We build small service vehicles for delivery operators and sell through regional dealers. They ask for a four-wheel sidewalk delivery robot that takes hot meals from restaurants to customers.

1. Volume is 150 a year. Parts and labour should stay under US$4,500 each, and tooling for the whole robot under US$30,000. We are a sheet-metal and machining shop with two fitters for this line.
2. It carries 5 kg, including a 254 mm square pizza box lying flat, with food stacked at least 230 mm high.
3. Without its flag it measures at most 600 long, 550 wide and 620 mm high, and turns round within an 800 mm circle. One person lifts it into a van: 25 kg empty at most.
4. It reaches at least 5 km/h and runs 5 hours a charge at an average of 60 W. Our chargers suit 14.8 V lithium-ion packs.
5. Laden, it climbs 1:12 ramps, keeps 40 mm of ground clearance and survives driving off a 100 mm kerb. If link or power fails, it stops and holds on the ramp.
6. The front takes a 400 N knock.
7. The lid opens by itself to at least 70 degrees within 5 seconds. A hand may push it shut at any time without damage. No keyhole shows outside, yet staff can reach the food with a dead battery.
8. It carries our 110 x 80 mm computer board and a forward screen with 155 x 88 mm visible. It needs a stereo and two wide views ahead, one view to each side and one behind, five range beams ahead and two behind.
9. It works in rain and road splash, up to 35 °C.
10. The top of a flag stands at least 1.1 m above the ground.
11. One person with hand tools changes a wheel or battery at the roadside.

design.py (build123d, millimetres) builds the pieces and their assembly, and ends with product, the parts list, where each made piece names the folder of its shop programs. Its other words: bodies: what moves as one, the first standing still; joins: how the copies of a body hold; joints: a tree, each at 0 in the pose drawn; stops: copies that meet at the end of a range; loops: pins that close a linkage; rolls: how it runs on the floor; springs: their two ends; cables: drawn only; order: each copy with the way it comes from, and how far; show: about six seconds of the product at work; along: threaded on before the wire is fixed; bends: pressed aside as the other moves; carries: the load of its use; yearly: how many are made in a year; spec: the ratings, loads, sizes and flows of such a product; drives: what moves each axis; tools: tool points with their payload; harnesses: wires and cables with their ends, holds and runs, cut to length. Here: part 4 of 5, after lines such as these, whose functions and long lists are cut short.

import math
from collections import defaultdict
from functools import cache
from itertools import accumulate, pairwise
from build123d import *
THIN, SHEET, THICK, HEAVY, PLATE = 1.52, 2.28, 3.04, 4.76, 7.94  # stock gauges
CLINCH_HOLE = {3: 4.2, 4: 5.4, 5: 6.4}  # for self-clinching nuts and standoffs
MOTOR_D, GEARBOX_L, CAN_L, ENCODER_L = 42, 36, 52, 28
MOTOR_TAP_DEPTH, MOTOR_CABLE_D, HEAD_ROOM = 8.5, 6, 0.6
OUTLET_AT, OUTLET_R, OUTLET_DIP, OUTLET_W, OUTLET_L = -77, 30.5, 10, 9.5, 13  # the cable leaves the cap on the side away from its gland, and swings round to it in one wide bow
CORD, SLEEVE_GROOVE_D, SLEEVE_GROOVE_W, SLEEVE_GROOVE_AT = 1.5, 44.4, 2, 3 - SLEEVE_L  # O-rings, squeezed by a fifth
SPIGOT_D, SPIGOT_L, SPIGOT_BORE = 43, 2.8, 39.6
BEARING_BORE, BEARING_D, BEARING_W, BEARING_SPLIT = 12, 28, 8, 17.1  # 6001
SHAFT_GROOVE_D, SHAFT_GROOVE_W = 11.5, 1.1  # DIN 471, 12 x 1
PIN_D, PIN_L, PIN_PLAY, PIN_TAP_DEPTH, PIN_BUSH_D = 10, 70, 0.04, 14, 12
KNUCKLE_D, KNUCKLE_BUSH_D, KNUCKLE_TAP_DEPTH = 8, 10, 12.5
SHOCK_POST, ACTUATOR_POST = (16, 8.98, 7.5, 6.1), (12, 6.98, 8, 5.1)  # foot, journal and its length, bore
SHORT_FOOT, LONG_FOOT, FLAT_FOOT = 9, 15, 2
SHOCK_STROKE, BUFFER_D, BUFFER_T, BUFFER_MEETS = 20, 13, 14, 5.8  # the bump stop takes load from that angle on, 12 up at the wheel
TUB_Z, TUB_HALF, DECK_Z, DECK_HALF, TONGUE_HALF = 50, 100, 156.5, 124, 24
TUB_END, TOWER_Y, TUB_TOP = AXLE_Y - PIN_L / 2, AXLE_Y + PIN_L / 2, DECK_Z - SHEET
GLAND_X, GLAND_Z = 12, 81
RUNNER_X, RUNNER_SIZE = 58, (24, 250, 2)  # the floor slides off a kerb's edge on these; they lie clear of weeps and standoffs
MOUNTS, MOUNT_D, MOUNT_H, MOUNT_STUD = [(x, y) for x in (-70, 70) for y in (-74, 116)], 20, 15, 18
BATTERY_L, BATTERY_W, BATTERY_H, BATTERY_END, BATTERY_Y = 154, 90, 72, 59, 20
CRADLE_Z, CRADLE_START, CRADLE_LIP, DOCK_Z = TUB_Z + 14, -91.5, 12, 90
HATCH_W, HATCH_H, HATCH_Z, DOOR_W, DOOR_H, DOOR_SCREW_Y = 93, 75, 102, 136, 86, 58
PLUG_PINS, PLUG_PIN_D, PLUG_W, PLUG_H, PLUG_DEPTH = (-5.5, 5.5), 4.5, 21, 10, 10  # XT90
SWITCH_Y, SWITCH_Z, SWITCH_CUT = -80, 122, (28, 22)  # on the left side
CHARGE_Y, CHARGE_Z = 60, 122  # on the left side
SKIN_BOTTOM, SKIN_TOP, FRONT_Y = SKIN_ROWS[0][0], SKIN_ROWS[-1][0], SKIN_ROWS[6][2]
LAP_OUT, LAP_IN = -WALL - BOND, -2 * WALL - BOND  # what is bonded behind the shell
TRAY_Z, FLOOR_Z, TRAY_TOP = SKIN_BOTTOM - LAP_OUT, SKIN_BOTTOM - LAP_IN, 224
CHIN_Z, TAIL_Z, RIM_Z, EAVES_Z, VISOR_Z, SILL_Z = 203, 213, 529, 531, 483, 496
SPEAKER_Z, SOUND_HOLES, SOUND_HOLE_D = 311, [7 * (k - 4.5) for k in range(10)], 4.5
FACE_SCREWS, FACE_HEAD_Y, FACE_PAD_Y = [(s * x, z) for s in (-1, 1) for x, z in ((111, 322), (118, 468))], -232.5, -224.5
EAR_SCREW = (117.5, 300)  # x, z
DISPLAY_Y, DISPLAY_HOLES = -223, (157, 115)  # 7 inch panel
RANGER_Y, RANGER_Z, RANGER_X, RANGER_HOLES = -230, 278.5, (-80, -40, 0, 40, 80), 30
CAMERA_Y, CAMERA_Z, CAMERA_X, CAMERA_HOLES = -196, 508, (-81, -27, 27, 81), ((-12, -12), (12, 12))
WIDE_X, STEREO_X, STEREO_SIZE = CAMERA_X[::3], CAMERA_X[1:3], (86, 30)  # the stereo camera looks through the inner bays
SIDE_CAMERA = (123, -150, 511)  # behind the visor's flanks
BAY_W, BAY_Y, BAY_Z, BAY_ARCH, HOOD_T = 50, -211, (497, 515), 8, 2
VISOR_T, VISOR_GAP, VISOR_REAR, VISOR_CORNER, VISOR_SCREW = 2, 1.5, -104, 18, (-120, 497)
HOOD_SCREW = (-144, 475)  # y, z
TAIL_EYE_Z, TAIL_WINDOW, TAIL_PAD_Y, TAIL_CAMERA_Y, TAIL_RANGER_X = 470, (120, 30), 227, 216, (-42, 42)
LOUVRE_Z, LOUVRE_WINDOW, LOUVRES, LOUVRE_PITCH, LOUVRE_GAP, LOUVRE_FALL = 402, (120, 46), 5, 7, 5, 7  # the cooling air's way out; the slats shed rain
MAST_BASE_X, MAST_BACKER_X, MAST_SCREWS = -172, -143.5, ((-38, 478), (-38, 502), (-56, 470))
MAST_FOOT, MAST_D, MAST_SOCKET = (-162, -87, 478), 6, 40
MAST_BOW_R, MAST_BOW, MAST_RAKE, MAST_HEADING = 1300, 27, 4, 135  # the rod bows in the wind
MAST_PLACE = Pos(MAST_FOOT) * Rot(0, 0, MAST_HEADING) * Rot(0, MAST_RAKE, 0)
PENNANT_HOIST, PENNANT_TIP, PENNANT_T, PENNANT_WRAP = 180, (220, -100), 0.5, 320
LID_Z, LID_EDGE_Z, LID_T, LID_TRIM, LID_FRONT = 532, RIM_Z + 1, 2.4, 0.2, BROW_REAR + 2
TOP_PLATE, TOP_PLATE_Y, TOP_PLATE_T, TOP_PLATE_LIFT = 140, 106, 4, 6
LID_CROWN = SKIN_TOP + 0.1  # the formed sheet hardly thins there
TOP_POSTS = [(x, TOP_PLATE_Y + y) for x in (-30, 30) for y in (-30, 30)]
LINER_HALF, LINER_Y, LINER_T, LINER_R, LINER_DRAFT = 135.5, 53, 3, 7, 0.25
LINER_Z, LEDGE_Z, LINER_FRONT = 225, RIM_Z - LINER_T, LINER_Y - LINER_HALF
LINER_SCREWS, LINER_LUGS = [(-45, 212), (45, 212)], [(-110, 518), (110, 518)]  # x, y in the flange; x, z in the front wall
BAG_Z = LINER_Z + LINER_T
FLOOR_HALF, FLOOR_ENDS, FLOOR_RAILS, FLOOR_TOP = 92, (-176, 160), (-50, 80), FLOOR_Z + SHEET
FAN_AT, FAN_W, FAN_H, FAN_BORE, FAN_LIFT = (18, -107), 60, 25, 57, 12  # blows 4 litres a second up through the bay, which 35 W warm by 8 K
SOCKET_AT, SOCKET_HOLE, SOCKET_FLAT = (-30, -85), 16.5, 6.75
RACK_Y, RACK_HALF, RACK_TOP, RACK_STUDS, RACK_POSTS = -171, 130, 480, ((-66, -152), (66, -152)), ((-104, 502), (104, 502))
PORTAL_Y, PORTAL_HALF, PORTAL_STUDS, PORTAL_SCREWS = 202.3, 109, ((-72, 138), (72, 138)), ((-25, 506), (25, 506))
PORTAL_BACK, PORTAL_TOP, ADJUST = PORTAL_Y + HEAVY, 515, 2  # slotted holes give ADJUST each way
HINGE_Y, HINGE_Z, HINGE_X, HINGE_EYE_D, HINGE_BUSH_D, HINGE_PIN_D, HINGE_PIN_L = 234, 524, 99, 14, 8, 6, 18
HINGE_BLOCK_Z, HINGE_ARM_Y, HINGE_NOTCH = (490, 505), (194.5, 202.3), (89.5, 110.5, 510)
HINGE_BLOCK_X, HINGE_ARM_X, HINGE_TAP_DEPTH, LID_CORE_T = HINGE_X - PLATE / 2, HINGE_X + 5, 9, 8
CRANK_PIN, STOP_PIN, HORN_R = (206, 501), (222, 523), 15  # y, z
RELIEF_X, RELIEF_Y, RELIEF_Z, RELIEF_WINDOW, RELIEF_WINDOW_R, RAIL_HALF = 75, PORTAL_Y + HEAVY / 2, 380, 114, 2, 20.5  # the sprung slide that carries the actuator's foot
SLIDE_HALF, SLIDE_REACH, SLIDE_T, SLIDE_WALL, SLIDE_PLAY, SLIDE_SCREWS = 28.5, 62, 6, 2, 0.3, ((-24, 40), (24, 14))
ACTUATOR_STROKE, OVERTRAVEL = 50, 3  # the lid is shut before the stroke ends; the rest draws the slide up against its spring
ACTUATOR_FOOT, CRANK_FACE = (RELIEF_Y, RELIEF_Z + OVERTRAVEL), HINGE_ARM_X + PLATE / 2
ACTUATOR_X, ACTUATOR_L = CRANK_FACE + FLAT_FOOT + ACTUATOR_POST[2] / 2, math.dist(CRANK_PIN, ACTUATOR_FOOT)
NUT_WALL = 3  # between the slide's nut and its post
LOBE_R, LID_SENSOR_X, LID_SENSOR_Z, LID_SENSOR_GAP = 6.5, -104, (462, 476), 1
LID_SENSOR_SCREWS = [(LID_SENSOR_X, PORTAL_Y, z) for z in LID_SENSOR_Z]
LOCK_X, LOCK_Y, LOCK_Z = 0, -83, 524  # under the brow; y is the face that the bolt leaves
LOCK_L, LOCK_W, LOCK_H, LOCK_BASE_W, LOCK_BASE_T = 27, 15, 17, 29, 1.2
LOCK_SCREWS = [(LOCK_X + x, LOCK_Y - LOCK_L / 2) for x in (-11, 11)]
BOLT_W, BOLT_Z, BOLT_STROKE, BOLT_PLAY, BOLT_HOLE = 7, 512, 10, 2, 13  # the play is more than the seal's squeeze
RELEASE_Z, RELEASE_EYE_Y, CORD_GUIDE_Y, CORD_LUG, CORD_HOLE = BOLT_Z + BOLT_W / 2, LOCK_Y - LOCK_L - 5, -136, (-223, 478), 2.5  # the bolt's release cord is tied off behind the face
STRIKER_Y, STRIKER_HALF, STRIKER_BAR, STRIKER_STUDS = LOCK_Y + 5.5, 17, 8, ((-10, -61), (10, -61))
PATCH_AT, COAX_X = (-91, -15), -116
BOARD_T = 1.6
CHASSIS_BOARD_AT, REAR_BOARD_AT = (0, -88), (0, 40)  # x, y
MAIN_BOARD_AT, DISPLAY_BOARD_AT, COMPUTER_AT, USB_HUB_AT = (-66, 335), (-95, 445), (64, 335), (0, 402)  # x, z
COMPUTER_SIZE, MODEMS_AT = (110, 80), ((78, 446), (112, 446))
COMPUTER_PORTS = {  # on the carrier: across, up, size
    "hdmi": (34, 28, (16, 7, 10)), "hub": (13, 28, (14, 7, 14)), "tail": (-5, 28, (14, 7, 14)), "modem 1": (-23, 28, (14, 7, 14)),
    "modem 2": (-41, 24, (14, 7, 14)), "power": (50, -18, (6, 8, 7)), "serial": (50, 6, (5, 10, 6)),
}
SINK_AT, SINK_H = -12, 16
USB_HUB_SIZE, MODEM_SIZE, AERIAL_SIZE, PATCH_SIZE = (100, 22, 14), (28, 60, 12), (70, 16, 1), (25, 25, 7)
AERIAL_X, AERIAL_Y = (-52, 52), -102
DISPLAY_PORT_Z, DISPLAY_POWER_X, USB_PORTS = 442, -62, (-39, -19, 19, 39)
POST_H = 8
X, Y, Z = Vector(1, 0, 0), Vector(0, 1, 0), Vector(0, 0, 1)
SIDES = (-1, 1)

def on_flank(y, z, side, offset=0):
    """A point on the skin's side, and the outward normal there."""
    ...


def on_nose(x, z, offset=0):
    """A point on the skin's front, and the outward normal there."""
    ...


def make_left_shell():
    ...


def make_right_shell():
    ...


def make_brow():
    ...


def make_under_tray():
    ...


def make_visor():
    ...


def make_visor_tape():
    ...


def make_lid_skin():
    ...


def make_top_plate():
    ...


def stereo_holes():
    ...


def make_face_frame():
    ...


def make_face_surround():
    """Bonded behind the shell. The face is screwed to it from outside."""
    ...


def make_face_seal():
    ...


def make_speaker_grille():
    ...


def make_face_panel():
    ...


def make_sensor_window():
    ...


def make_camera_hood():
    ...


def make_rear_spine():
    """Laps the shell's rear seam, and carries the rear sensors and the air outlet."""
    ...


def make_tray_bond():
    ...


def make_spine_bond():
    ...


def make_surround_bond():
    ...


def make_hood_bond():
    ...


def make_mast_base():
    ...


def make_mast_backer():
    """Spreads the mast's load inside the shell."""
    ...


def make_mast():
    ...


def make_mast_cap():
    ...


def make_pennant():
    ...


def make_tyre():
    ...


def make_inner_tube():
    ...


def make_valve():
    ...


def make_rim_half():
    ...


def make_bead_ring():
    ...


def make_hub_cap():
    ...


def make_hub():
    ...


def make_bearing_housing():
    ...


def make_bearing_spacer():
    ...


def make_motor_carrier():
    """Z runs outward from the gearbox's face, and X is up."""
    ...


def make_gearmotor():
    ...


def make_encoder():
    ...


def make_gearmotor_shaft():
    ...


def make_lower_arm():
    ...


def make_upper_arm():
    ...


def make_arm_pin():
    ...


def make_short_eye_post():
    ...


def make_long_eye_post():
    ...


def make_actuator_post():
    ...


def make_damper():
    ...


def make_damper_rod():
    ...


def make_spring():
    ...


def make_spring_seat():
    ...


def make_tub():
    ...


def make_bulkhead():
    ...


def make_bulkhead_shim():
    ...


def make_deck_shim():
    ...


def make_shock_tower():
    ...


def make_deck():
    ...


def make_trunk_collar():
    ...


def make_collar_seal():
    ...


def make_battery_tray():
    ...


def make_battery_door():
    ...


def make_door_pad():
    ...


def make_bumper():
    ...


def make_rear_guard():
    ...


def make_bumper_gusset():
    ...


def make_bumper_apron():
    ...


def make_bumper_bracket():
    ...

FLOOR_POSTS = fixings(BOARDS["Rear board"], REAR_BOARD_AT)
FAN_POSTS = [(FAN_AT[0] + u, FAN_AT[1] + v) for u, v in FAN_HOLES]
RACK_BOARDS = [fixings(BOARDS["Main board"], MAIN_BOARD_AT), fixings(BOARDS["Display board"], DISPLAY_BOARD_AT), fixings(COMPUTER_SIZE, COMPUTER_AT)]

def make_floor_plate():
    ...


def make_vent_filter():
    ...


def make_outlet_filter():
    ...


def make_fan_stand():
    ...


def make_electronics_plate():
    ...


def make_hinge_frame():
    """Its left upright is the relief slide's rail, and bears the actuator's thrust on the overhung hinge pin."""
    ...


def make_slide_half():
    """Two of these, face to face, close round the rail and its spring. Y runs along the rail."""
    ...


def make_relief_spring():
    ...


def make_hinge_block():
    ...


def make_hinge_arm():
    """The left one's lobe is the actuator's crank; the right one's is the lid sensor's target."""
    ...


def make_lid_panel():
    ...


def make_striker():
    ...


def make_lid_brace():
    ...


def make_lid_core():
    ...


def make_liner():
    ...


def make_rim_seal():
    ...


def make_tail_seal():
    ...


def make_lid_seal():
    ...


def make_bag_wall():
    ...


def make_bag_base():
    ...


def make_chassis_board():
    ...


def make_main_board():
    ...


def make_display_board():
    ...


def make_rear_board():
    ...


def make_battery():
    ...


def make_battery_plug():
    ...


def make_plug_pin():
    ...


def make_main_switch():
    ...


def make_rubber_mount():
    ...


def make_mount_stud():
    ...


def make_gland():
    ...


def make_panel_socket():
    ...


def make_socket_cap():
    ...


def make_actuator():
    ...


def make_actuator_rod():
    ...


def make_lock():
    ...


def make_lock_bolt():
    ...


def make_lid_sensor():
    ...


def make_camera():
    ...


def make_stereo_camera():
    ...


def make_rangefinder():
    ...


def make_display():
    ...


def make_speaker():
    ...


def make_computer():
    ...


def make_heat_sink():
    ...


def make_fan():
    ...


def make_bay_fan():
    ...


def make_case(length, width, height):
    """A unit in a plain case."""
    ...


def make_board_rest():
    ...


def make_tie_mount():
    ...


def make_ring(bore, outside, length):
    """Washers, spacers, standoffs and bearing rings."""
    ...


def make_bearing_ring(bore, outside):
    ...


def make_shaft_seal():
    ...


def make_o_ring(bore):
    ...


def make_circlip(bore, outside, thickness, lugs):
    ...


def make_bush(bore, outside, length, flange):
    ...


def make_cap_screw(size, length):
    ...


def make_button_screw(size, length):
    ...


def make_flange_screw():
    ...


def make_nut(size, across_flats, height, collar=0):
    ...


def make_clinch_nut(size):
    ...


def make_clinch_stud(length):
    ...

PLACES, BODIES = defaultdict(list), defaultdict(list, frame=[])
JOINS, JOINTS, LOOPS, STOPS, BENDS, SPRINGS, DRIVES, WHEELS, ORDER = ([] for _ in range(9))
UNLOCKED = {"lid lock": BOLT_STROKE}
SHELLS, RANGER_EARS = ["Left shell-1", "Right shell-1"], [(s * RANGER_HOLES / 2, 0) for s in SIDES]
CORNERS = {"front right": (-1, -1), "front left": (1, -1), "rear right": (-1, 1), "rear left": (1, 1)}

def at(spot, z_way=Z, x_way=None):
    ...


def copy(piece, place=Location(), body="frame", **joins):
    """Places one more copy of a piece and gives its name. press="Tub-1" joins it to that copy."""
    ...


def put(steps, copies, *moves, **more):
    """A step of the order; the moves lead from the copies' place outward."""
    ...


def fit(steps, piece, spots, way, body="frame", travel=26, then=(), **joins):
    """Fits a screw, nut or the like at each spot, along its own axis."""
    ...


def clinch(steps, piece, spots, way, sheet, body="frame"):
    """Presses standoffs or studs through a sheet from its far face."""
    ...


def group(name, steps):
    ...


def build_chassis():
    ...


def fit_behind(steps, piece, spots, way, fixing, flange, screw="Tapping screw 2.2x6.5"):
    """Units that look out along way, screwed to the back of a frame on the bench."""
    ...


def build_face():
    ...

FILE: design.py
def build_hood():
    steps = []
    hood = put(steps, copy("Camera hood"))
    fit_behind(steps, "Camera", [(x, CAMERA_Y, CAMERA_Z) for x in WIDE_X], -Y, CAMERA_HOLES, BOARD_T)
    fit_behind(steps, "Stereo camera", [(0, CAMERA_Y, CAMERA_Z)], -Y, stereo_holes(), BOARD_T)
    for side in SIDES:
        fit_behind(steps, "Camera", [(side * SIDE_CAMERA[0], *SIDE_CAMERA[1:])], X * side, CAMERA_HOLES, BOARD_T)
    put(steps, [copy("4G aerial", at((x, AERIAL_Y, SKIN_TOP + LAP_IN), -Z), glue=hood) for x in AERIAL_X], Z * -80)
    unit = put(steps, [copy("Lock"), copy("Lock bolt", body="lock bolt")], Z * -60)
    fit(steps, "Tapping screw 2.9x9.5", [(x, y, LOCK_Z - LOCK_BASE_T) for x, y in LOCK_SCREWS], -Z, travel=70)
    JOINTS.append({"name": "lid lock", "type": "slide", "on": "frame", "moves": "lock bolt", "at": [LOCK_X, LOCK_Y - 4, BOLT_Z + BOLT_W / 2], "axis": -Y, "range": [0, BOLT_STROKE]})
    DRIVES.append({"joint": "lid lock", "by": unit, "rated": 2, "peak": 4, "speed": 70})  # the coil only pulls, and the lock's own spring shoots the bolt
    return group("hood", steps)


def build_spine():
    steps = []
    spine = put(steps, copy("Rear spine"))
    fit(steps, "Outlet filter", [(0, TAIL_PAD_Y, LOUVRE_Z + LOUVRE_FALL)], -Y, press=spine)
    fit_behind(steps, "Rangefinder", [(x, TAIL_PAD_Y, TAIL_EYE_Z) for x in TAIL_RANGER_X], Y, RANGER_EARS, 2)
    fit_behind(steps, "Camera", [(0, TAIL_CAMERA_Y, TAIL_EYE_Z)], Y, CAMERA_HOLES, BOARD_T)
    return group("spine", steps)


def build_intake():
    steps, place = [], Pos(*FAN_AT, FLOOR_TOP)
    stand = put(steps, copy("Fan stand", place))
    put(steps, copy("Vent filter", place, press=stand), Z * -15)
    return group("intake", steps)


def build_hull():
    """Floor, electronics and hood are screwed together first. A jig holds spine, surround and shell round them, dry and clear of each other; then the primed gaps are injected."""
    steps, flank, ledge = [], [], []
    plate = put(steps, copy("Floor plate"))
    clinch(steps, "Clinch stud", [(x, y, FLOOR_Z) for x, y in RACK_STUDS], Z, plate)
    clinch(steps, "Long clinch stud", [(x, y, FLOOR_Z) for x, y in PORTAL_STUDS], Z, plate)
    clinch(steps, "Standoff 8", [(x, y, FLOOR_Z) for x, y in FLOOR_POSTS], Z, plate)
    clinch(steps, "Standoff 14", [(x, y, FLOOR_Z) for x, y in FAN_POSTS], Z, plate)
    tray = put(steps, copy("Under-tray"), Z * -80)
    put(steps, copy("Trunk socket", Pos(*SOCKET_AT, TRAY_Z)), Z * -25)
    fit(steps, "Socket nut", [(*SOCKET_AT, FLOOR_TOP)], Z)
    put(steps, copy("Rear board", Pos(*REAR_BOARD_AT, FLOOR_Z + POST_H)), Z * 60)
    fit(steps, "Screw M3x6", [(x, y, FLOOR_Z + POST_H + BOARD_T) for x, y in FLOOR_POSTS], Z)
    tie_mounts(steps, plate)
    put(steps, build_intake(), Z * 60)
    fit(steps, "Bay fan", [(*FAN_AT, FLOOR_TOP + FAN_LIFT)], Z, travel=60)
    fit(steps, "Cap screw M3x30", [(x, y, FLOOR_TOP + FAN_LIFT + FAN_H) for x, y in FAN_POSTS], Z, travel=60)
    put(steps, build_electronics(), Z * 60)
    fit(steps, "Lock nut M4", [(x, y, FLOOR_TOP + THIN) for x, y in RACK_STUDS], Z, travel=60)
    put(steps, build_hood(), Y * -4, Z * 60)
    fit(steps, "Tapping screw 2.9x9.5", [(x, RACK_Y, z) for x, z in RACK_POSTS], Y, travel=120)
    put(steps, copy("Left shell"), X * 200)
    put(steps, build_spine(), X * -200)
    surround = put(ledge, copy("Face surround"))
    fit(ledge, "Insert M3", [(x, FACE_PAD_Y, z) for x, z in FACE_SCREWS], -Y, press=surround)
    put(ledge, copy("Face seal", glue=surround), Y * -20)
    put(steps, group("surround", ledge), X * -300)
    put(flank, copy("Right shell"))
    put(flank, copy("Mast base"), X * -40)
    put(flank, copy("Mast backer"), X * 160)
    fit(flank, "Tapping screw 3.9x22", [(MAST_BACKER_X, y, z) for y, z in MAST_SCREWS], X)
    put(steps, group("right flank", flank), X * -200)
    brow = put(steps, copy("Brow"), Z * 30)
    for lap, covers in (("Tray", [tray]), ("Spine", ["Rear spine-1"]), ("Surround", [surround, "Camera hood-1"]), ("Hood", ["Camera hood-1", brow])):
        put(steps, copy(f"{lap} bond", glue=[*SHELLS, *covers]), in_place="poured")
    for side in SIDES:
        for screw, (spot, normal) in (("Hood screw", on_flank(*HOOD_SCREW, side)), ("Tapping screw 2.2x9.5", on_nose(side * EAR_SCREW[0], EAR_SCREW[1]))):
            fit(steps, screw, [spot], normal)
    return group("hull", steps)


def on_rack(x, z, lift=0):
    return at((x, RACK_Y + lift, z), Y, -X)


def build_electronics():
    steps, lift = [], POST_H - THIN
    rack = put(steps, copy("Electronics plate"))
    clinch(steps, "Standoff 8", [(x, RACK_Y - THIN, z) for board in RACK_BOARDS for x, z in board], Y, rack)
    put(steps, [copy("Main board", on_rack(*MAIN_BOARD_AT, lift)), copy("Display board", on_rack(*DISPLAY_BOARD_AT, lift))], Y * 30)
    computer = on_rack(*COMPUTER_AT, lift)
    sink = computer * Pos(0, SINK_AT, BOARD_T + 12)
    put(steps, [copy("Computer", computer), copy("Heat sink", sink), copy("Fan", sink * Pos(0, 0, SINK_H))], Y * 30)
    fit(steps, "Screw M3x6", [(x, RACK_Y + lift + BOARD_T, z) for board in RACK_BOARDS for x, z in board], Y, travel=45)
    put(steps, [copy("USB hub", on_rack(*USB_HUB_AT), glue=rack), *[copy("Modem", on_rack(*spot), glue=rack) for spot in MODEMS_AT]], Y * 60)  # on foam tape
    tie_mounts(steps, rack)
    return group("electronics", steps)


def build_lid_drive():
    steps, slide = [], "relief slide"
    frame = put(steps, copy("Hinge frame"))
    for side in SIDES:
        out, x, root, pinned, bushed = X * side, side * HINGE_BLOCK_X, side * (HINGE_X - PLATE), [], []
        horn = put(pinned, copy("Hinge block", Pos(x, 0, 0)))
        fit(pinned, "Dowel", [(root, HINGE_Y, HINGE_Z)], out, press=horn)
        put(steps, group(horn.lower(), pinned), Y * 20)
        fit(steps, "Screw M4x12", [(x, PORTAL_Y, z) for z in HINGE_BLOCK_Z], -Y)
        arm = put(bushed, copy("Hinge arm", Pos(side * HINGE_ARM_X, 0, 0), "lid"))
        for face in SIDES:
            fit(bushed, "Hinge bush", [(side * HINGE_ARM_X + face * PLATE / 2, HINGE_Y, HINGE_Z)], X * face, "lid", press=arm)
        (stop,) = fit(bushed, "Dowel", [(root, *STOP_PIN)], out, "lid", press=arm)
        put(steps, group(arm.lower(), bushed), out * 30)
    put(steps, copy("Lid sensor", Pos(LID_SENSOR_X, PORTAL_BACK, 0) * Rot(0, 0, 180)), Y * 30)
    fit(steps, "Cap screw M3x10", LID_SENSOR_SCREWS, -Y)

    centre, boss, crank = Vector(RELIEF_X, *ACTUATOR_FOOT), Vector(CRANK_FACE, *ACTUATOR_FOOT), Vector(CRANK_FACE, *CRANK_PIN)
    low, high = centre - Z * RELIEF_WINDOW / 2, centre + Z * (RELIEF_WINDOW / 2 - OVERTRAVEL)
    half = put(steps, copy("Slide half", at(centre, -Y, X), slide), Y * -30)
    spring = put(steps, copy("Relief spring", at(low)), Y * 40)
    put(steps, copy("Lock nut M5", at(boss - X * NUT_WALL, -X, Z), slide), Y * 30)
    put(steps, copy("Slide half", at(centre, Y, X), slide), Y * 30)
    for way in (-Y, Y):
        fit(steps, "Tapping screw 2.9x13", [(at(centre, way, X) * Pos(u, v, SLIDE_T)).position for u, v in SLIDE_SCREWS], way, slide)
    foot, pin = Vector(ACTUATOR_X, *ACTUATOR_FOOT), Vector(ACTUATOR_X, *CRANK_PIN)
    push = (pin - foot).normalized()
    for spot, body in ((boss, slide), (crank, "lid")):
        fit(steps, "Actuator post", [spot], X, body)
    unit = put(steps, [copy("Actuator", at(foot, push, X.cross(push)), "actuator"), copy("Actuator rod", at(foot, push, X.cross(push)), "actuator rod")], X * 30)
    for spot, body, screw in ((boss, slide, "Screw M5x20"), (crank, "lid", "Screw M5x16")):
        fit(steps, screw, [spot + X * (FLAT_FOOT + ACTUATOR_POST[2])], X, body, 35)
    tie_mounts(steps, frame)
    JOINTS.extend([
        {"name": "lid", "type": "hinge", "on": "frame", "moves": "lid", "at": [0, HINGE_Y, HINGE_Z], "axis": -X, "after": UNLOCKED},
        {"name": "lid relief", "type": "slide", "on": "frame", "moves": slide, "at": centre, "axis": Z, "range": [-ACTUATOR_STROKE, 0], "after": {**UNLOCKED, "lid opener": ACTUATOR_STROKE}},  # a hand moves the open lid
        {"name": "actuator pivot", "type": "hinge", "on": slide, "moves": "actuator", "at": foot, "axis": X, "after": UNLOCKED},
        {"name": "lid opener", "type": "slide", "on": "actuator", "moves": "actuator rod", "at": foot + push * 70, "axis": push, "range": [0, ACTUATOR_STROKE], "after": UNLOCKED},
    ])
    LOOPS.append({"between": ["actuator rod", "lid"], "at": pin, "axis": X})
    SPRINGS.append({"copy": spring, "from": [slide, low], "to": ["frame", high], "window": True})
    STOPS.extend([{"joint": "lid relief", "at": -ACTUATOR_STROKE, "between": [half, frame]}, {"joint": "lid relief", "at": 0, "between": [stop, horn]}])
    DRIVES.append({"joint": "lid opener", "by": unit, "rated": 120, "peak": 180, "speed": 12, "brake": True})
    return group("lid drive", steps)


def fit_body(steps):
    drawn, face = {"Lock bolt-1": [0, -BOLT_STROKE, 0]}, build_face()
    put(steps, build_hull(), Z * 60)
    fit(steps, "Lock nut M6", [(x, y, FLOOR_TOP) for x, y in MOUNTS], Z, travel=380)
    put(steps, build_lid_drive(), Z * 14, Y * -45, Z * 380)
    fit(steps, "Lock nut M4", [(x, y, FLOOR_TOP + HEAVY) for x, y in PORTAL_STUDS], Z, travel=380)
    fit(steps, "Tapping screw 2.9x13", [(x, PORTAL_Y, z) for x, z in PORTAL_SCREWS], -Y)
    put(steps, face, Y * -60)
    fit(steps, "Security screw", [(x, FACE_HEAD_Y, z) for x, z in FACE_SCREWS], -Y)
    tape = put(steps, copy("Visor tape", glue=[*SHELLS, "Camera hood-1", "Brow-1"]), Z * 80)
    put(steps, copy("Visor", glue=tape), Z * 80)
    for side in SIDES:
        spot, normal = on_flank(*VISOR_SCREW, side, VISOR_GAP + VISOR_T)
        fit(steps, "Tapping screw 2.9x16", [spot], normal)

    put(steps, [copy("Rim seal", glue=[*SHELLS, "Camera hood-1"]), copy("Tail seal", glue=SHELLS)], Z * 30)
    liner = put(steps, copy("Liner"), Z * 340, aside=drawn)
    fit(steps, "Tapping screw 2.9x9.5", [(x, LINER_FRONT + LINER_T + 0.05, z) for x, z in LINER_LUGS], Y)
    fit(steps, "Tapping screw 2.9x9.5", [(x, y, RIM_Z) for x, y in LINER_SCREWS], Z)
    bag = []
    base = put(bag, copy("Bag base", Pos(0, 0, BAG_Z), rests=liner))
    put(bag, copy("Bag wall", Pos(0, 0, BAG_Z + LINER_R - LINER_T), glue=base), Z * 30)  # the bag is limp and its seams are taped
    put(steps, group("bag", bag), Z * 340, aside=drawn)

    lid = []
    panel = put(lid, copy("Lid panel", body="lid"))
    clinch(lid, "Standoff 18", [(x, y, LID_Z) for x, y in TOP_POSTS], Z, panel, "lid")
    clinch(lid, "Clinch stud", [(x, y, LID_Z + THIN) for x, y in STRIKER_STUDS], -Z, panel, "lid")
    put(lid, copy("Striker", body="lid"), Z * -30)
    fit(lid, "Lock nut M4", [(x, y, LID_Z - THIN) for x, y in STRIKER_STUDS], -Z, "lid")
    put(lid, [copy("Lid brace", body="lid", glue=panel), copy("Lid core", body="lid", glue=panel), copy("GNSS aerial", Pos(*PATCH_AT, LID_Z + THIN), "lid", glue=panel)], Z * 30)
    put(lid, copy("Lid seal", body="lid", glue=panel), Z * -30)
    tie_mounts(lid, panel, "lid")
    put(steps, group("lid panel", lid), Z * 50, aside=drawn)
    for y in HINGE_ARM_Y:
        fit(steps, "Screw M4x10", [(s * HINGE_ARM_X, y, LID_Z + THIN + SHEET) for s in SIDES], Z, "lid")
    put(steps, copy("Lid skin", body="lid", glue="Lid core-1"), Z * 40)
    fit(steps, "Top spacer", [(x, y, LID_CROWN) for x, y in TOP_POSTS], Z, "lid")
    put(steps, copy("Top plate", Pos(0, 0, LID_CROWN + TOP_PLATE_LIFT), "lid"), Z * 20)
    fit(steps, "Screw M3x12", [(x, y, LID_CROWN + TOP_PLATE_LIFT + TOP_PLATE_T) for x, y in TOP_POSTS], Z, "lid")

    flag, hoist = [], MAST_PLACE * Pos(MAST_BOW_R, 0, MAST_SOCKET) * Rot(0, MAST_BOW, 0) * Pos(-MAST_BOW_R, 0, 0)
    mast = put(flag, copy("Mast", MAST_PLACE, glue="Mast base-1"))
    put(flag, copy("Pennant", hoist, glue=mast), Plane(hoist).z_dir * 200)  # its sleeve is sewn shut before it is glued on
    put(flag, copy("Mast cap", hoist * Pos(0, 0, PENNANT_HOIST + 1), press=mast), Plane(hoist).z_dir * 20)
    put(steps, group("flag", flag), Plane(MAST_PLACE).z_dir * 90)

    put(steps, copy("Battery", Pos(BATTERY_END, BATTERY_Y, CRADLE_Z + THIN)), X * -310)
    door, hatch = [], (-TUB_HALF, BATTERY_Y, HATCH_Z)
    plate = put(door, copy("Battery door", at(hatch, -X)))
    fit(door, "Door pad", [hatch], X, glue=plate)
    put(steps, group("battery door", door), X * -150)
    fit(steps, "Screw M4x8", [(-TUB_HALF - SHEET, BATTERY_Y + s * DOOR_SCREW_Y, HATCH_Z) for s in SIDES], -X)


TIES = {  # on each carrier: the mount's place, the way it faces, the way of the bundle, the bundle's diameter
    "Tub-1": {
        **{f"rear {name} {place}": ((side * 24, y, TUB_Z + THICK), Z, Y, MOTOR_CABLE_D) for place, y in (("floor", 76), ("tray", -14)) for name, side in (("right", -1), ("left", 1))},
        "battery wall": ((TUB_HALF - THICK, -24, 100), -X, Y, 10.6), "charge wall": ((TUB_HALF - THICK, -24, 130), -X, Y, 4.8),
    },
    "Floor plate-1": {
        "bus floor": ((-52, -76, FLOOR_TOP), Z, Y, 3.6), "tail floor": ((-12, 128, FLOOR_TOP), Z, Y, 4), "actuator floor": ((30, 128, FLOOR_TOP), Z, Y, 2.8),
        "coax floor": ((-34, 128, FLOOR_TOP), Z, Y, 1.2), "camera rear": ((57, 60, FLOOR_TOP), Z, Y, 3), "camera front": ((57, -92, FLOOR_TOP), Z, Y, 3),
    },
    "Electronics plate-1": {
        "trunk": ((-74, RACK_Y, 250), Y, Z, 4.9), "bus top": ((-92, RACK_Y, 262), Y, Z, 3.6), "camera riser": ((96, RACK_Y, 266), Y, Z, 3),
        "ranging": ((-3, RACK_Y - THIN, 294), -Y, Z, 4.8), "speaker": ((-45, RACK_Y - THIN, 395), -Y, Z, 2), "fan riser": ((-1, RACK_Y, 293), Y, Z, 2.2),
    },
    "Hinge frame-1": {
        "tail top": ((-78, PORTAL_Y, 415), -Y, Z, 4), "tail foot": ((-76, PORTAL_Y, 268), -Y, Z, 4), "actuator foot": ((82, PORTAL_BACK, 252), Y, Z, 2.8),
        "camera top": ((-73, PORTAL_BACK, 385), Y, Z, 3), "camera foot": ((-73, PORTAL_BACK, 270), Y, Z, 3),
        "coax top": ((-87, PORTAL_BACK, 420), Y, Z, 1.2), "coax foot": ((-87, PORTAL_BACK, 285), Y, Z, 1.2),
    },
    "Lid panel-1": {"coax middle": ((COAX_X, 60, LID_Z + THIN), Z, Y, 1.2), "coax lid": ((COAX_X, 138, LID_Z + THIN), Z, Y, 1.2)},
}
HOLDS = {}


def tie_mounts(steps, carrier, body="frame"):
    for name, (spot, up, along, bundle) in TIES[carrier].items():
        mount = put(steps, copy("Tie mount", at(spot, up, along), body, glue=carrier), up * 40)
        HOLDS[name] = {"tie": mount, "at": Vector(spot) + up * (3.6 + bundle / 2), "along": along}


main_line = build_chassis()
fit_body(main_line)
ORDER.extend(main_line)

# ---------------------------------------------------------------- wiring
# Rail     source                                              volts  amps  peak  feeds
# VBAT     battery, through its protection, on leads for 28 A   14.8  21.5  25    chassis board
# VCHARGE  charge socket, diode, 6.3 A fuse                     16.8  4           battery
# VMAIN    VBAT, 25 A fuse                                      14.8  21.5  25    all below; the controller shares the drives' current out to stay within this
# VMOTOR   VMAIN, 40 A relay, precharged                        14.8  17.6  21    the four bridges' fuses, and the brakes'
# <c>_VM   VMOTOR, a 7 A fuse for each corner                   14.8  4.2   8.3   one MOSFET bridge, limited to 8.3 A by its DRV8701, and its cable for 8.5 A
# BRAKE+   VMOTOR, 1.5 A fuse                                   14.8  0.8         four brake coils
# VBODY    VMAIN, 5 A fuse, main switch                         14.8  3.9         relay coil, chassis logic; by the trunk, main board
# VCOMP    VBODY, 3 A fuse                                      14.8  1.5         computer and its fan; by USB, modems and rear camera
# VAUX     VBODY, a 3 A converter on the main board             5     1.7         by a 2.5 A fuse, USB hub and its five cameras; by one of 0.75 A, bay fan
# VREAR    VBODY, 2 A fuse                                      14.8  1.2   1.7   rear board, lid actuator, lid sensor
# VDISP    VBODY, 1 A fuse                                      14.8  0.4   0.8   display board, lock
# +5V      a converter on each board (the display's gives 3 A)  5     0.5         encoders, rangefinders, display, speaker, 3.3 V logic
# Load or sensor                  driver or input                       harness
# wheel motors, brakes, encoders  chassis board J3 to J6                "<corner> motor"
# main switch, charge socket      chassis board J7 and J8               "main switch", "charge"
# lid actuator                    rear board J2, DRV8870 with a shunt   "lid actuator"
# lid lock and its bolt contact   display board J4, low-side switch     "lid lock"
# lid sensor, rear ranging        rear board J3 to J5, I2C switch       "tail"
# front rangefinders              main board J6 to J10, I2C switch      "front ranging"
# USB hub, bay fan                main board J11 and J12                "hub supply", "bay fan"
# display, speaker                computer, display board J2 and J3     "video", "display supply", "speaker"
# On a remote stop, a lost link, a watchdog reset, a flat battery or at the main switch, the relay cuts the drives,
# and the springs put the brakes on: 2.6 N m a wheel. Actuator and lock get their 12 V by pulse width.
# All four boards are lacquered against damp after their test
HARNESSES = []
BOARD_Y = RACK_Y + POST_H - THIN + BOARD_T
LOOP_Y = BOARD_Y + 36  # cables turn here, in front of the boards
RANGER_CORES = (("+5V", "red", 0.07), ("SDA{}", "white", 0.01), ("SCL{}", "green", 0.01), ("GND", "black", 0.07))


def port(board, number, **more):
    return {"board": f"{board} board-1", "ref": f"J{number}", **more}


def plug(unit, kind, spot, out, row=X, **more):
    return {"on": unit, "by": kind, "at": Vector(spot), "out": out, "row": row, **more}


def computer_port(name, kind, row=X):
    u, v, size = COMPUTER_PORTS[name]
    return plug("Computer-1", kind, (COMPUTER_AT[0] - u, BOARD_Y + size[2], COMPUTER_AT[1] + v), Y, row)


def harness(name, after, ends, *runs, **lines):
    stations = [station for run in runs for station in (run["via"] if isinstance(run, dict) else run) if isinstance(station, str)]
    HARNESSES.append({"name": name, "after": after, "ends": ends, "holds": {station: HOLDS[station] for station in stations if station not in ends}, "runs": list(runs), **lines})


def lead(name, after, first, way, last, *cores, cover=None):
    """Wires from pin to like pin. Cores: net, size and colour, amps."""
    via = ["a", *way, "b"]
    harness(name, after, {"a": first, "b": last}, {"via": via, "cover": cover} if cover else via, wires=[[net, f"a.{k}", f"b.{k}", size, amps] for k, (net, size, amps) in enumerate(cores, 1)])


def bus(name, after, first, way, last, supply, gauge, amps):
    lead(name, after, first, way, last, (supply, f"AWG{gauge} red", amps), ("GND", f"AWG{gauge} black", amps), ("CANH", "AWG22 yellow", 0.05), ("CANL", "AWG22 green", 0.05), cover="twisted")


def cable(name, after, first, way, last, kind, diameter, amps):
    harness(name, after, {"a": first, "b": last}, ["a", *way, "b"], cables=[{"kind": kind, "d": diameter, "from": "a", "to": "b", "amps": amps}])


def ranger_wires(channels):
    return [[net.format(channel), f"eye {k}.{pin}", f"port {k}.{pin}", f"AWG28 {colour}", amps] for k, channel in enumerate(channels) for pin, (net, colour, amps) in enumerate(RANGER_CORES, 1)]


def wire_chassis():
    for k, ((corner, (side, end)), socket) in enumerate(zip(CORNERS.items(), (4, 5, 3, 6)), 1):
        code = "".join(word[0] for word in corner.upper().split())
        HOLDS[f"{corner} gland"] = {"by": f"Gland-{k}", "at": [side * GLAND_X, end * (TUB_END - 8), GLAND_Z], "along": Y}
        inside = [102, [side * 16, -80, 100]] if end < 0 else [67, f"{corner} floor", 91, f"{corner} tray", 175 if side < 0 else 155, [side * 26, -42, 82], [side * 42, -50, 112]]
        cores = ((f"{code}_A", "yellow", 0.01), ("BRAKE+", "brown", 0.2), ("BRAKE-", "grey", 0.2), (f"{code}_B", "white", 0.01),
                 (f"{code}-", "black 0.75 mm2", 4.2), ("+5V", "blue", 0.02), ("GND", "green", 0.02), (f"{code}+", "red 0.75 mm2", 4.2))
        ends = {"a": plug(f"Encoder-{k}", "lead", (PLACES["Encoder"][k - 1] * Pos(OUTLET_R, 0, OUTLET_AT)).position, -X * side, Y),
                "b": port("Chassis", socket, fitted_in_place=True, keyed="numbered sleeve")}
        harness(f"{corner} motor", "Tie mount-6", ends, ["a", 120, f"{corner} gland", *inside, "b"],
                cables=[{"kind": "8x0.14 robot cable", "d": MOTOR_CABLE_D, "from": "a", "to": "b", "cores": [[net, str(pin), str(pin), *core] for pin, (net, *core) in enumerate(cores, 1)]}])
    harness("battery", "Main switch-1", {"dock": plug("Battery plug-1", "solder", (BATTERY_END + THIN + 7.5, BATTERY_Y, DOCK_Z), X, Y, pitch=PLUG_PINS[1] - PLUG_PINS[0]), "board": port("Chassis", 1)},
            ["dock", 58, "battery wall", 112, [84, -80, 100], "board"], wires=[["VBAT", "dock.1", "board.2", "AWG10 red silicone", 21.5], ["GND", "dock.2", "board.1", "AWG10 black silicone", 21.5]])
    tabs = {name: plug("Main switch-1", "spade 6.3", (TUB_HALF - 27, SWITCH_Y + side * 6, SWITCH_Z), -X, Z) for name, side in (("in", 1), ("out", -1))}
    harness("main switch", "Main switch-1", {**tabs, "board": port("Chassis", 7, keyed="red sleeve")}, ["board", 85, [38, -95, 112], "in"], ["board", 75, [44, -105, 112], "out"],
            wires=[["VFUSED", "board.1", "in.1", "AWG20 red", 3.9], ["VBODY", "out.1", "board.2", "AWG20 orange", 3.9]])
    lead("charge", "Socket cap-1", plug("Charge socket-1", "lead", (TUB_HALF - 12, CHARGE_Y, CHARGE_Z), -X, Y), [100, [74, 40, 125], "charge wall", 90, [76, -52, 108]], port("Chassis", 8, keyed="yellow sleeve", fitted_in_place=True),
         ("VCHARGE", "AWG18 red", 4), ("GND", "AWG18 black", 4), cover="twisted")
    bus("lower trunk", "Main switch-1", port("Chassis", 2), [135, [-74, -106, 108], [-72, -82, 112], [-46, -84, 90]], plug("Trunk socket-1", "M12 power", (*SOCKET_AT, TRAY_Z - 12), -Z), "VBODY", 18, 3.8)

def wire_front():
    step = "@surround"  # the face's leads are long enough to be plugged with it held off
    bus("upper trunk", step, plug("Trunk socket-1", "lead", (*SOCKET_AT, TRAY_Z + 12), Z), [125, [-50, -125, 212], "trunk", 95, [-86, LOOP_Y, 292]], port("Main", 1, keyed="red sleeve"), "VBODY", 18, 3.8)
    bus("rear bus", step, port("Main", 2, keyed="blue sleeve"), [90, [-104, LOOP_Y, 296], "bus top", 148, [-80, -145, 215], [-56, -112, 192], "bus floor", 116, [-32, -4, 212]], port("Rear", 1), "VREAR", 22, 1.2)
    bus("display bus", step, port("Main", 3, keyed="white sleeve"), [90, [-100, LOOP_Y + 5, 395]], port("Display", 1), "VDISP", 22, 0.4)
    lead("computer supply", step, port("Main", 4), [65, [-4, LOOP_Y, 317]], computer_port("power", "Micro-Fit 2x1"), ("VCOMP", "AWG20 red", 1.5), ("GND", "AWG20 black", 1.5))
    lead("hub supply", step, port("Main", 11, keyed="green sleeve"), [85, [-16, LOOP_Y + 8, 380]], plug("USB hub-1", "barrel", (-14, RACK_Y + USB_HUB_SIZE[2], USB_HUB_AT[1]), Y),
         ("VHUB", "AWG22 red", 1.4), ("GND", "AWG22 black", 1.4), cover="twisted")
    lead("bay fan", step, plug("Bay fan-1", "lead", (FAN_AT[0] - 17, FAN_AT[1] - 27, FLOOR_TOP + FAN_LIFT + FAN_H), Z), [95, "fan riser", 95, [-8, LOOP_Y - 22, 328], [-24, LOOP_Y - 12, 331]], port("Main", 12),
         ("GND", "AWG26 black", 0.3), ("VFAN", "AWG26 red", 0.3), ("TACHO", "AWG26 yellow", 0.01), cover="twisted")
    lead("computer serial", step, port("Main", 5), [70, [-4, LOOP_Y - 6, 342]], computer_port("serial", "JST GH 3", Z), ("GND", "AWG28 black", 0.01), ("TXD", "AWG28 white", 0.01), ("RXD", "AWG28 green", 0.01))
    HOLDS["ranging fan"] = {"at": [-45, LOOP_Y - 10, 268], "along": Z}
    ends, runs = {}, [{"via": ["ranging", 95, [-25, RACK_Y, 255], "ranging fan"], "cover": "braid"}]
    for k, (x, lead_in, lead_out) in enumerate(zip(RANGER_X, (150, 130, 125, 130, 155), (60, 50, 45, 45, 50))):
        ends |= {f"eye {k}": plug(f"Rangefinder-{k + 1}", "JST GH 4", (x, RANGER_Y + 7, RANGER_Z), Y, keyed="numbered sleeve"), f"port {k}": port("Main", 10 - k, keyed="numbered sleeve")}
        runs += [[f"eye {k}", lead_in, [x / 2, -196, 318], "ranging"], ["ranging fan", lead_out, f"port {k}"]]
    harness("front ranging", step, ends, *runs, wires=ranger_wires(reversed(range(len(RANGER_X)))))
    back = DISPLAY_Y + BOARD_T
    cable("video", step, plug("Display-1", "HDMI", (0, back + 9, DISPLAY_PORT_Z), Y), [195, [2, LOOP_Y, 438], [20, LOOP_Y + 30, 395]], computer_port("hdmi", "HDMI"), "HDMI cable", 4, 0.05)
    lead("display supply", step, port("Display", 2), [165, [-56, LOOP_Y - 12, 464], [-44, RACK_Y, 472], [-48, -198, 450]], plug("Display-1", "JST PH 2", (DISPLAY_POWER_X, back + 6, DISPLAY_PORT_Z), Y, keyed="red sleeve"),
         ("+5V", "AWG24 red", 0.6), ("GND", "AWG24 black", 0.6))
    lead("speaker", step, plug("Speaker-1", "JST GH 2", (-28, RANGER_Y + 16, SPEAKER_Z + 8), Y), [135, "speaker", 100, [-53, RACK_Y, 430], [-58, LOOP_Y - 14, 438]], port("Display", 3, keyed="yellow sleeve"),
         ("SPK+", "AWG26 red", 0.4), ("SPK-", "AWG26 black", 0.4), cover="twisted")
    lead("lid lock", step, plug("Lock-1", "lead", (LOCK_X - 5, LOCK_Y - LOCK_L, LOCK_Z - LOCK_H + 2.5), -Y), [160, [-30, -126, 505], [-100, -130, 472]], port("Display", 4),
         ("VDISP", "AWG26 red", 0.4), ("LOCK", "AWG26 black", 0.4), ("BOLT", "AWG26 white", 0.01), ("GND", "AWG26 green", 0.01), cover="twisted")
    top_ports = [plug("USB hub-1", "USB-A", (x, RACK_Y + USB_HUB_SIZE[2] / 2, USB_HUB_AT[1] + USB_HUB_SIZE[1] / 2), Z) for x in USB_PORTS]
    face_port = plug("USB hub-1", "USB-A", (USB_PORTS[0], RACK_Y + USB_HUB_SIZE[2], USB_HUB_AT[1]), Y)
    for k, (x, socket, length) in enumerate(zip(WIDE_X, top_ports[::2], (80, 100)), 1):
        cable(f"camera {k}", step, plug(f"Camera-{k}", "JST GH 5", (x, CAMERA_Y + 3.8, CAMERA_Z - 15), -Z), [length], socket, "USB cable", 3, 0.2)
    cable("stereo camera", step, plug("Stereo camera-1", "lead", (USB_PORTS[1], CAMERA_Y + BOARD_T + 5, CAMERA_Z), Y), [90], top_ports[1], "USB cable", 4, 0.4)
    for k, (side, socket, length) in enumerate(zip(SIDES, (face_port, top_ports[3]), (145, 120)), len(WIDE_X) + 1):
        x, y, z = SIDE_CAMERA
        cable(f"camera {k}", step, plug(f"Camera-{k}", "JST GH 5", (side * (x - 3.8), y, z - 15), -Z, Y), [length], socket, "USB cable", 3, 0.2)
    for name, unit, spot, amps in (("hub", "USB hub-1", (44, RACK_Y + USB_HUB_SIZE[2], USB_HUB_AT[1] + 4), 0.01),
                                   *((f"modem {k}", f"Modem-{k}", (x, RACK_Y + MODEM_SIZE[2], z - 24), 0.5) for k, (x, z) in enumerate(MODEMS_AT, 1))):
        cable(name, step, plug(unit, "lead", spot, Y), [115, [spot[0] + 2, LOOP_Y + 25, 388]], computer_port(name, "USB-A"), "USB cable", 3.5, amps)
    HOLDS["aerial roof"] = {"by": "tape", "on": "Camera hood-1", "at": [20, -124, SKIN_TOP - HOOD_T - 0.7], "along": X}  # clear of the bolt's release
    for k, ((x, z), aerial, way) in enumerate(zip(MODEMS_AT, AERIAL_X, ([60, "aerial roof", 105], [105])), 1):
        cable(f"aerial {k}", step, plug(f"4G aerial-{k}", "lead", (aerial + 28, AERIAL_Y, SKIN_TOP + LAP_IN - AERIAL_SIZE[2]), -Z), way,
              plug(f"Modem-{k}", "U.FL", (x, RACK_Y + MODEM_SIZE[2], z + 24), Y, exit=Z), "coax", 1.13, 0.01)


def wire_rear():
    step = "@lid drive"
    ends = {"sensor": plug("Lid sensor-1", "lead", (LID_SENSOR_X, PORTAL_BACK + 4, LID_SENSOR_Z[0] - 6), -Z), "input": port("Rear", 3)}
    runs = [["sensor", 80, [-106, 204, 432], [-92, 194, 440], "tail top"], {"via": ["tail top", 149, "tail foot", 150, [-45, 190, 212], "tail floor"], "cover": "braid"}, ["tail floor", 80, [-17, 80, 206], "input"]]
    for k, (x, length) in enumerate(zip(TAIL_RANGER_X, (80, 160))):
        ends |= {f"eye {k}": plug(f"Rangefinder-{len(RANGER_X) + k + 1}", "JST GH 4", (x, TAIL_PAD_Y - 7, TAIL_EYE_Z), -Y, keyed="numbered sleeve"), f"port {k}": port("Rear", 4 + k, keyed="numbered sleeve")}
        runs += [[f"eye {k}", length, [x - 15, 198, 455], "tail top"], ["tail floor", 82, [14 * k - 4, 80, 204], f"port {k}"]]
    sensing = [[net, f"sensor.{pin}", f"input.{pin}", f"AWG26 {colour}", 0.02] for pin, (net, colour) in enumerate((("VSENSOR", "brown"), ("LID_SHUT", "black"), ("GND", "blue")), 1)]
    harness("tail", step, ends, *runs, wires=sensing + ranger_wires(range(len(TAIL_RANGER_X))))
    lead("lid actuator", step, plug("Actuator-1", "lead", (ACTUATOR_X + 2, ACTUATOR_FOOT[0] + 7.5, ACTUATOR_FOOT[1] + 11), -Z), [190, [124, 215, 350], [118, 217, 290], "actuator foot", 148, [45, 205, 224], "actuator floor", 80, [30, 80, 206]],
         port("Rear", 2), ("LID+", "AWG24 red flex", 1), ("LID-", "AWG24 black flex", 1), cover="twisted")
    cable("rear camera", step, plug(f"Camera-{len(PLACES['Camera'])}", "JST GH 5", (0, TAIL_CAMERA_Y - 3.8, TAIL_EYE_Z - 15), -Z),
          [110, "camera top", 116, "camera foot", 270, [-40, 210, 232], [10, 180, 208], [48, 140, 186], "camera rear", 154, "camera front", 142, [66, -130, 205], "camera riser", 166, [104, -140, 305], [88, -92, 335]], computer_port("tail", "USB-A"), "USB cable", 3, 0.2)
    for name in TIES["Lid panel-1"]:
        HOLDS[name]["after"] = "@lid panel"
    cable("satellite aerial", step, plug("GNSS aerial-1", "U.FL", (PATCH_AT[0] - PATCH_SIZE[0] / 2, PATCH_AT[1], LID_Z + THIN + 3), -X, Z, exit=Y, after="@lid panel"),
          [80, "coax middle", 79, "coax lid", 230, [COAX_X, 196, 535], [COAX_X + 2, 208, 520], [COAX_X + 2, 215, 490], [-100, 223, 470], [-72, 219, 455], "coax top", 137, "coax foot", 185, [-48, 208, 215], "coax floor", 90, [-56, 80, 188]], port("Rear", 6, exit=-X), "coax", 1.13, 0.02)


wire_chassis()
wire_front()
wire_rear()
CORD_BEND, CORD_END = Vector(LOCK_X, CORD_GUIDE_Y - 7, RELEASE_Z - 1), Vector(LOCK_X, CORD_LUG[0] + 3.5, CORD_LUG[1])
CORD_WAY = (CORD_END - CORD_BEND).normalized()

if __name__ == "__main__":
    assembly = Compound(children=[
        PLACES["Left shell"][0] * make_left_shell(),  # Left shell-1
        PLACES["Right shell"][0] * make_right_shell(),  # Right shell-1
        PLACES["Brow"][0] * make_brow(),  # Brow-1
        PLACES["Under-tray"][0] * make_under_tray(),  # Under-tray-1
        PLACES["Visor"][0] * make_visor(),  # Visor-1
        PLACES["Lid skin"][0] * make_lid_skin(),  # Lid skin-1
        PLACES["Top plate"][0] * make_top_plate(),  # Top plate-1
        PLACES["Face frame"][0] * make_face_frame(),  # Face frame-1
        PLACES["Face panel"][0] * make_face_panel(),  # Face panel-1
        PLACES["Sensor window"][0] * make_sensor_window(),  # Sensor window-1
        PLACES["Camera hood"][0] * make_camera_hood(),  # Camera hood-1
        PLACES["Rear spine"][0] * make_rear_spine(),  # Rear spine-1
        PLACES["Mast base"][0] * make_mast_base(),  # Mast base-1
        PLACES["Mast backer"][0] * make_mast_backer(),  # Mast backer-1
        PLACES["Pennant"][0] * make_pennant(),  # Pennant-1
        *[place * make_rim_half() for place in PLACES["Rim half"]],  # Rim half
        *[place * make_bead_ring() for place in PLACES["Bead ring"]],  # Bead ring
        *[place * make_hub_cap() for place in PLACES["Hub cap"]],  # Hub cap
        *[place * make_hub() for place in PLACES["Hub"]],  # Hub
        *[place * make_bearing_housing() for place in PLACES["Bearing housing"]],  # Bearing housing
        *[place * make_motor_carrier() for place in PLACES["Motor carrier"]],  # Motor carrier
        *[place * make_lower_arm() for place in PLACES["Lower arm"]],  # Lower arm
        *[place * make_upper_arm() for place in PLACES["Upper arm"]],  # Upper arm
        *[place * make_arm_pin() for place in PLACES["Arm pin"]],  # Arm pin
        *[place * make_short_eye_post() for place in PLACES["Short eye post"]],  # Short eye post
        *[place * make_long_eye_post() for place in PLACES["Long eye post"]],  # Long eye post
        *[place * make_spring() for place in PLACES["Spring"]],  # Spring
        *[place * make_spring_seat() for place in PLACES["Spring seat"]],  # Spring seat
        PLACES["Tub"][0] * make_tub(),  # Tub-1
        *[place * make_bulkhead() for place in PLACES["Bulkhead"]],  # Bulkhead
        *[place * make_shock_tower() for place in PLACES["Shock tower"]],  # Shock tower
        PLACES["Deck"][0] * make_deck(),  # Deck-1
        PLACES["Trunk collar"][0] * make_trunk_collar(),  # Trunk collar-1
        PLACES["Collar seal"][0] * make_collar_seal(),  # Collar seal-1
        PLACES["Battery tray"][0] * make_battery_tray(),  # Battery tray-1
        PLACES["Battery door"][0] * make_battery_door(),  # Battery door-1
        PLACES["Door pad"][0] * make_door_pad(),  # Door pad-1
        PLACES["Bumper"][0] * make_bumper(),  # Bumper-1
        PLACES["Rear guard"][0] * make_rear_guard(),  # Rear guard-1
        *[place * make_bumper_gusset() for place in PLACES["Bumper gusset"]],  # Bumper gusset
        PLACES["Bumper apron"][0] * make_bumper_apron(),  # Bumper apron-1
        *[place * make_bumper_bracket() for place in PLACES["Bumper bracket"]],  # Bumper bracket
        PLACES["Floor plate"][0] * make_floor_plate(),  # Floor plate-1
        PLACES["Vent filter"][0] * make_vent_filter(),  # Vent filter-1
        PLACES["Electronics plate"][0] * make_electronics_plate(),  # Electronics plate-1
        PLACES["Hinge frame"][0] * make_hinge_frame(),  # Hinge frame-1
        *[place * make_hinge_block() for place in PLACES["Hinge block"]],  # Hinge block
        *[place * make_hinge_arm() for place in PLACES["Hinge arm"]],  # Hinge arm
        PLACES["Lid panel"][0] * make_lid_panel(),  # Lid panel-1
        PLACES["Lid brace"][0] * make_lid_brace(),  # Lid brace-1
        PLACES["Lid core"][0] * make_lid_core(),  # Lid core-1
        PLACES["Liner"][0] * make_liner(),  # Liner-1
        PLACES["Lid seal"][0] * make_lid_seal(),  # Lid seal-1
        PLACES["Bag wall"][0] * make_bag_wall(),  # Bag wall-1
        PLACES["Bag base"][0] * make_bag_base(),  # Bag base-1
        PLACES["Chassis board"][0] * make_chassis_board(),  # Chassis board-1
        PLACES["Main board"][0] * make_main_board(),  # Main board-1
        PLACES["Display board"][0] * make_display_board(),  # Display board-1
        PLACES["Rear board"][0] * make_rear_board(),  # Rear board-1
        *[place * make_actuator_post() for place in PLACES["Actuator post"]],  # Actuator post
        *[place * make_slide_half() for place in PLACES["Slide half"]],  # Slide half
        PLACES["Relief spring"][0] * make_relief_spring(),  # Relief spring-1
        PLACES["Striker"][0] * make_striker(),  # Striker-1
        *[place * make_bulkhead_shim() for place in PLACES["Bulkhead shim"]],  # Bulkhead shim
        *[place * make_deck_shim() for place in PLACES["Deck shim"]],  # Deck shim
        PLACES["Face surround"][0] * make_face_surround(),  # Face surround-1
        PLACES["Speaker grille"][0] * make_speaker_grille(),  # Speaker grille-1
        PLACES["Fan stand"][0] * make_fan_stand(),  # Fan stand-1
        PLACES["Outlet filter"][0] * make_outlet_filter(),  # Outlet filter-1
        *[place * make_bearing_spacer() for place in PLACES["Bearing spacer"]],  # Bearing spacer
        *[place * make_tyre() for place in PLACES["Tyre"]],  # Tyre
        *[place * make_inner_tube() for place in PLACES["Inner tube"]],  # Inner tube
        *[place * make_valve() for place in PLACES["Valve"]],  # Valve
        *[place * make_gearmotor() for place in PLACES["Gearmotor"]],  # Gearmotor
        *[place * make_encoder() for place in PLACES["Encoder"]],  # Encoder
        *[place * make_gearmotor_shaft() for place in PLACES["Gearmotor shaft"]],  # Gearmotor shaft
        *[place * make_bearing_ring(BEARING_SPLIT + 0.1, BEARING_D) for place in PLACES["Bearing outer ring"]],  # Bearing outer ring
        *[place * make_bearing_ring(BEARING_BORE, BEARING_SPLIT) for place in PLACES["Bearing inner ring"]],  # Bearing inner ring
        *[place * make_shaft_seal() for place in PLACES["Shaft seal"]],  # Shaft seal
        *[place * make_o_ring(SPIGOT_D - 2 * CORD) for place in PLACES["O-ring"]],  # O-ring
        *[place * make_o_ring(MOTOR_D) for place in PLACES["Sleeve O-ring"]],  # Sleeve O-ring
        *[place * make_circlip(SHAFT_GROOVE_D, 14.8, 1, 6.8) for place in PLACES["Shaft circlip"]],  # Shaft circlip
        *[place * make_bush(KNUCKLE_D + 0.03, KNUCKLE_BUSH_D, 7.5, 15) for place in PLACES["Arm bush"]],  # Arm bush
        *[place * make_bush(PIN_D + 0.03, PIN_BUSH_D, 7, 18) for place in PLACES["Pivot bush"]],  # Pivot bush
        *[place * make_bush(6.03, HINGE_BUSH_D, 4, 12) for place in PLACES["Hinge bush"]],  # Hinge bush
        *[place * make_damper() for place in PLACES["Damper"]],  # Damper
        *[place * make_damper_rod() for place in PLACES["Damper rod"]],  # Damper rod
        *[place * make_ring(5, BUFFER_D, BUFFER_T) for place in PLACES["Bump stop"]],  # Bump stop
        *[place * make_ring(4.4, 8, TOP_PLATE_LIFT) for place in PLACES["Top spacer"]],  # Top spacer
        *[place * make_rubber_mount() for place in PLACES["Rubber mount"]],  # Rubber mount
        *[place * make_mount_stud() for place in PLACES["Mount stud"]],  # Mount stud
        PLACES["Battery"][0] * make_battery(),  # Battery-1
        PLACES["Battery plug"][0] * make_battery_plug(),  # Battery plug-1
        *[place * make_plug_pin() for place in PLACES["Plug pin"]],  # Plug pin
        PLACES["Main switch"][0] * make_main_switch(),  # Main switch-1
        *[place * make_gland() for place in PLACES["Gland"]],  # Gland
        *[place * make_nut(12, 17, 4) for place in PLACES["Gland nut"]],  # Gland nut
        PLACES["Trunk socket"][0] * make_panel_socket(),  # Trunk socket-1
        PLACES["Charge socket"][0] * make_panel_socket(),  # Charge socket-1
        PLACES["Socket cap"][0] * make_socket_cap(),  # Socket cap-1
        *[place * make_nut(16, 19, 4) for place in PLACES["Socket nut"]],  # Socket nut
        PLACES["Actuator"][0] * make_actuator(),  # Actuator-1
        PLACES["Actuator rod"][0] * make_actuator_rod(),  # Actuator rod-1
        PLACES["Lock"][0] * make_lock(),  # Lock-1
        PLACES["Lock bolt"][0] * make_lock_bolt(),  # Lock bolt-1
        PLACES["Rim seal"][0] * make_rim_seal(),  # Rim seal-1
        PLACES["Tail seal"][0] * make_tail_seal(),  # Tail seal-1
        PLACES["Face seal"][0] * make_face_seal(),  # Face seal-1
        PLACES["Visor tape"][0] * make_visor_tape(),  # Visor tape-1
        PLACES["Tray bond"][0] * make_tray_bond(),  # Tray bond-1
        PLACES["Spine bond"][0] * make_spine_bond(),  # Spine bond-1
        PLACES["Surround bond"][0] * make_surround_bond(),  # Surround bond-1
        PLACES["Hood bond"][0] * make_hood_bond(),  # Hood bond-1
        PLACES["Lid sensor"][0] * make_lid_sensor(),  # Lid sensor-1
        *[place * make_camera() for place in PLACES["Camera"]],  # Camera
        PLACES["Stereo camera"][0] * make_stereo_camera(),  # Stereo camera-1
        *[place * make_rangefinder() for place in PLACES["Rangefinder"]],  # Rangefinder
        PLACES["Display"][0] * make_display(),  # Display-1
        PLACES["Speaker"][0] * make_speaker(),  # Speaker-1
        PLACES["Computer"][0] * make_computer(),  # Computer-1
        PLACES["Heat sink"][0] * make_heat_sink(),  # Heat sink-1
        PLACES["Fan"][0] * make_fan(),  # Fan-1
        PLACES["Bay fan"][0] * make_bay_fan(),  # Bay fan-1
        PLACES["USB hub"][0] * make_case(*USB_HUB_SIZE),  # USB hub-1
        *[place * make_case(*MODEM_SIZE) for place in PLACES["Modem"]],  # Modem
        *[place * make_case(*AERIAL_SIZE) for place in PLACES["4G aerial"]],  # 4G aerial
        PLACES["GNSS aerial"][0] * make_case(*PATCH_SIZE),  # GNSS aerial-1
        *[place * make_board_rest() for place in PLACES["Board rest"]],  # Board rest
        *[place * make_tie_mount() for place in PLACES["Tie mount"]],  # Tie mount
        *[place * make_case(*RUNNER_SIZE) for place in PLACES["Runner"]],  # Runner
        PLACES["Mast"][0] * make_mast(),  # Mast-1
        PLACES["Mast cap"][0] * make_mast_cap(),  # Mast cap-1
        *[place * make_clinch_stud(12) for place in PLACES["Clinch stud"]],  # Clinch stud
        *[place * make_clinch_stud(15) for place in PLACES["Long clinch stud"]],  # Long clinch stud
        *[place * make_clinch_nut(4) for place in PLACES["Clinch nut M4"]],  # Clinch nut M4
        *[place * make_clinch_nut(5) for place in PLACES["Clinch nut M5"]],  # Clinch nut M5
        *[place * make_ring(3, CLINCH_HOLE[3], 8) for place in PLACES["Standoff 8"]],  # Standoff 8
        *[place * make_ring(3, CLINCH_HOLE[3], 14) for place in PLACES["Standoff 14"]],  # Standoff 14
        *[place * make_ring(3, CLINCH_HOLE[3], 18) for place in PLACES["Standoff 18"]],  # Standoff 18
        *[place * make_nut(4, 7, 3.2, 1.8) for place in PLACES["Lock nut M4"]],  # Lock nut M4
        *[place * make_nut(5, 8, 4.7, 1.5) for place in PLACES["Lock nut M5"]],  # Lock nut M5
        *[place * make_nut(6, 10, 5.2, 1.8) for place in PLACES["Lock nut M6"]],  # Lock nut M6
        *[place * make_cap_screw(3, 10) for place in PLACES["Cap screw M3x10"]],  # Cap screw M3x10
        *[place * make_cap_screw(3, 30) for place in PLACES["Cap screw M3x30"]],  # Cap screw M3x30
        *[place * make_cap_screw(4, 10) for place in PLACES["Cap screw M4x10"]],  # Cap screw M4x10
        *[place * make_button_screw(3, 6) for place in PLACES["Screw M3x6"]],  # Screw M3x6
        *[place * make_button_screw(3, 12) for place in PLACES["Screw M3x12"]],  # Screw M3x12
        *[place * make_button_screw(4, 8) for place in PLACES["Screw M4x8"]],  # Screw M4x8
        *[place * make_button_screw(4, 10) for place in PLACES["Screw M4x10"]],  # Screw M4x10
        *[place * make_button_screw(4, 12) for place in PLACES["Screw M4x12"]],  # Screw M4x12
        *[place * make_flange_screw() for place in PLACES["Flange screw M5x12"]],  # Flange screw M5x12
        *[place * make_button_screw(5, 12) for place in PLACES["Screw M5x12"]],  # Screw M5x12
        *[place * make_button_screw(5, 16) for place in PLACES["Screw M5x16"]],  # Screw M5x16
        *[place * make_button_screw(5, 20) for place in PLACES["Screw M5x20"]],  # Screw M5x20
        *[place * make_button_screw(6, 16) for place in PLACES["Screw M6x16"]],  # Screw M6x16
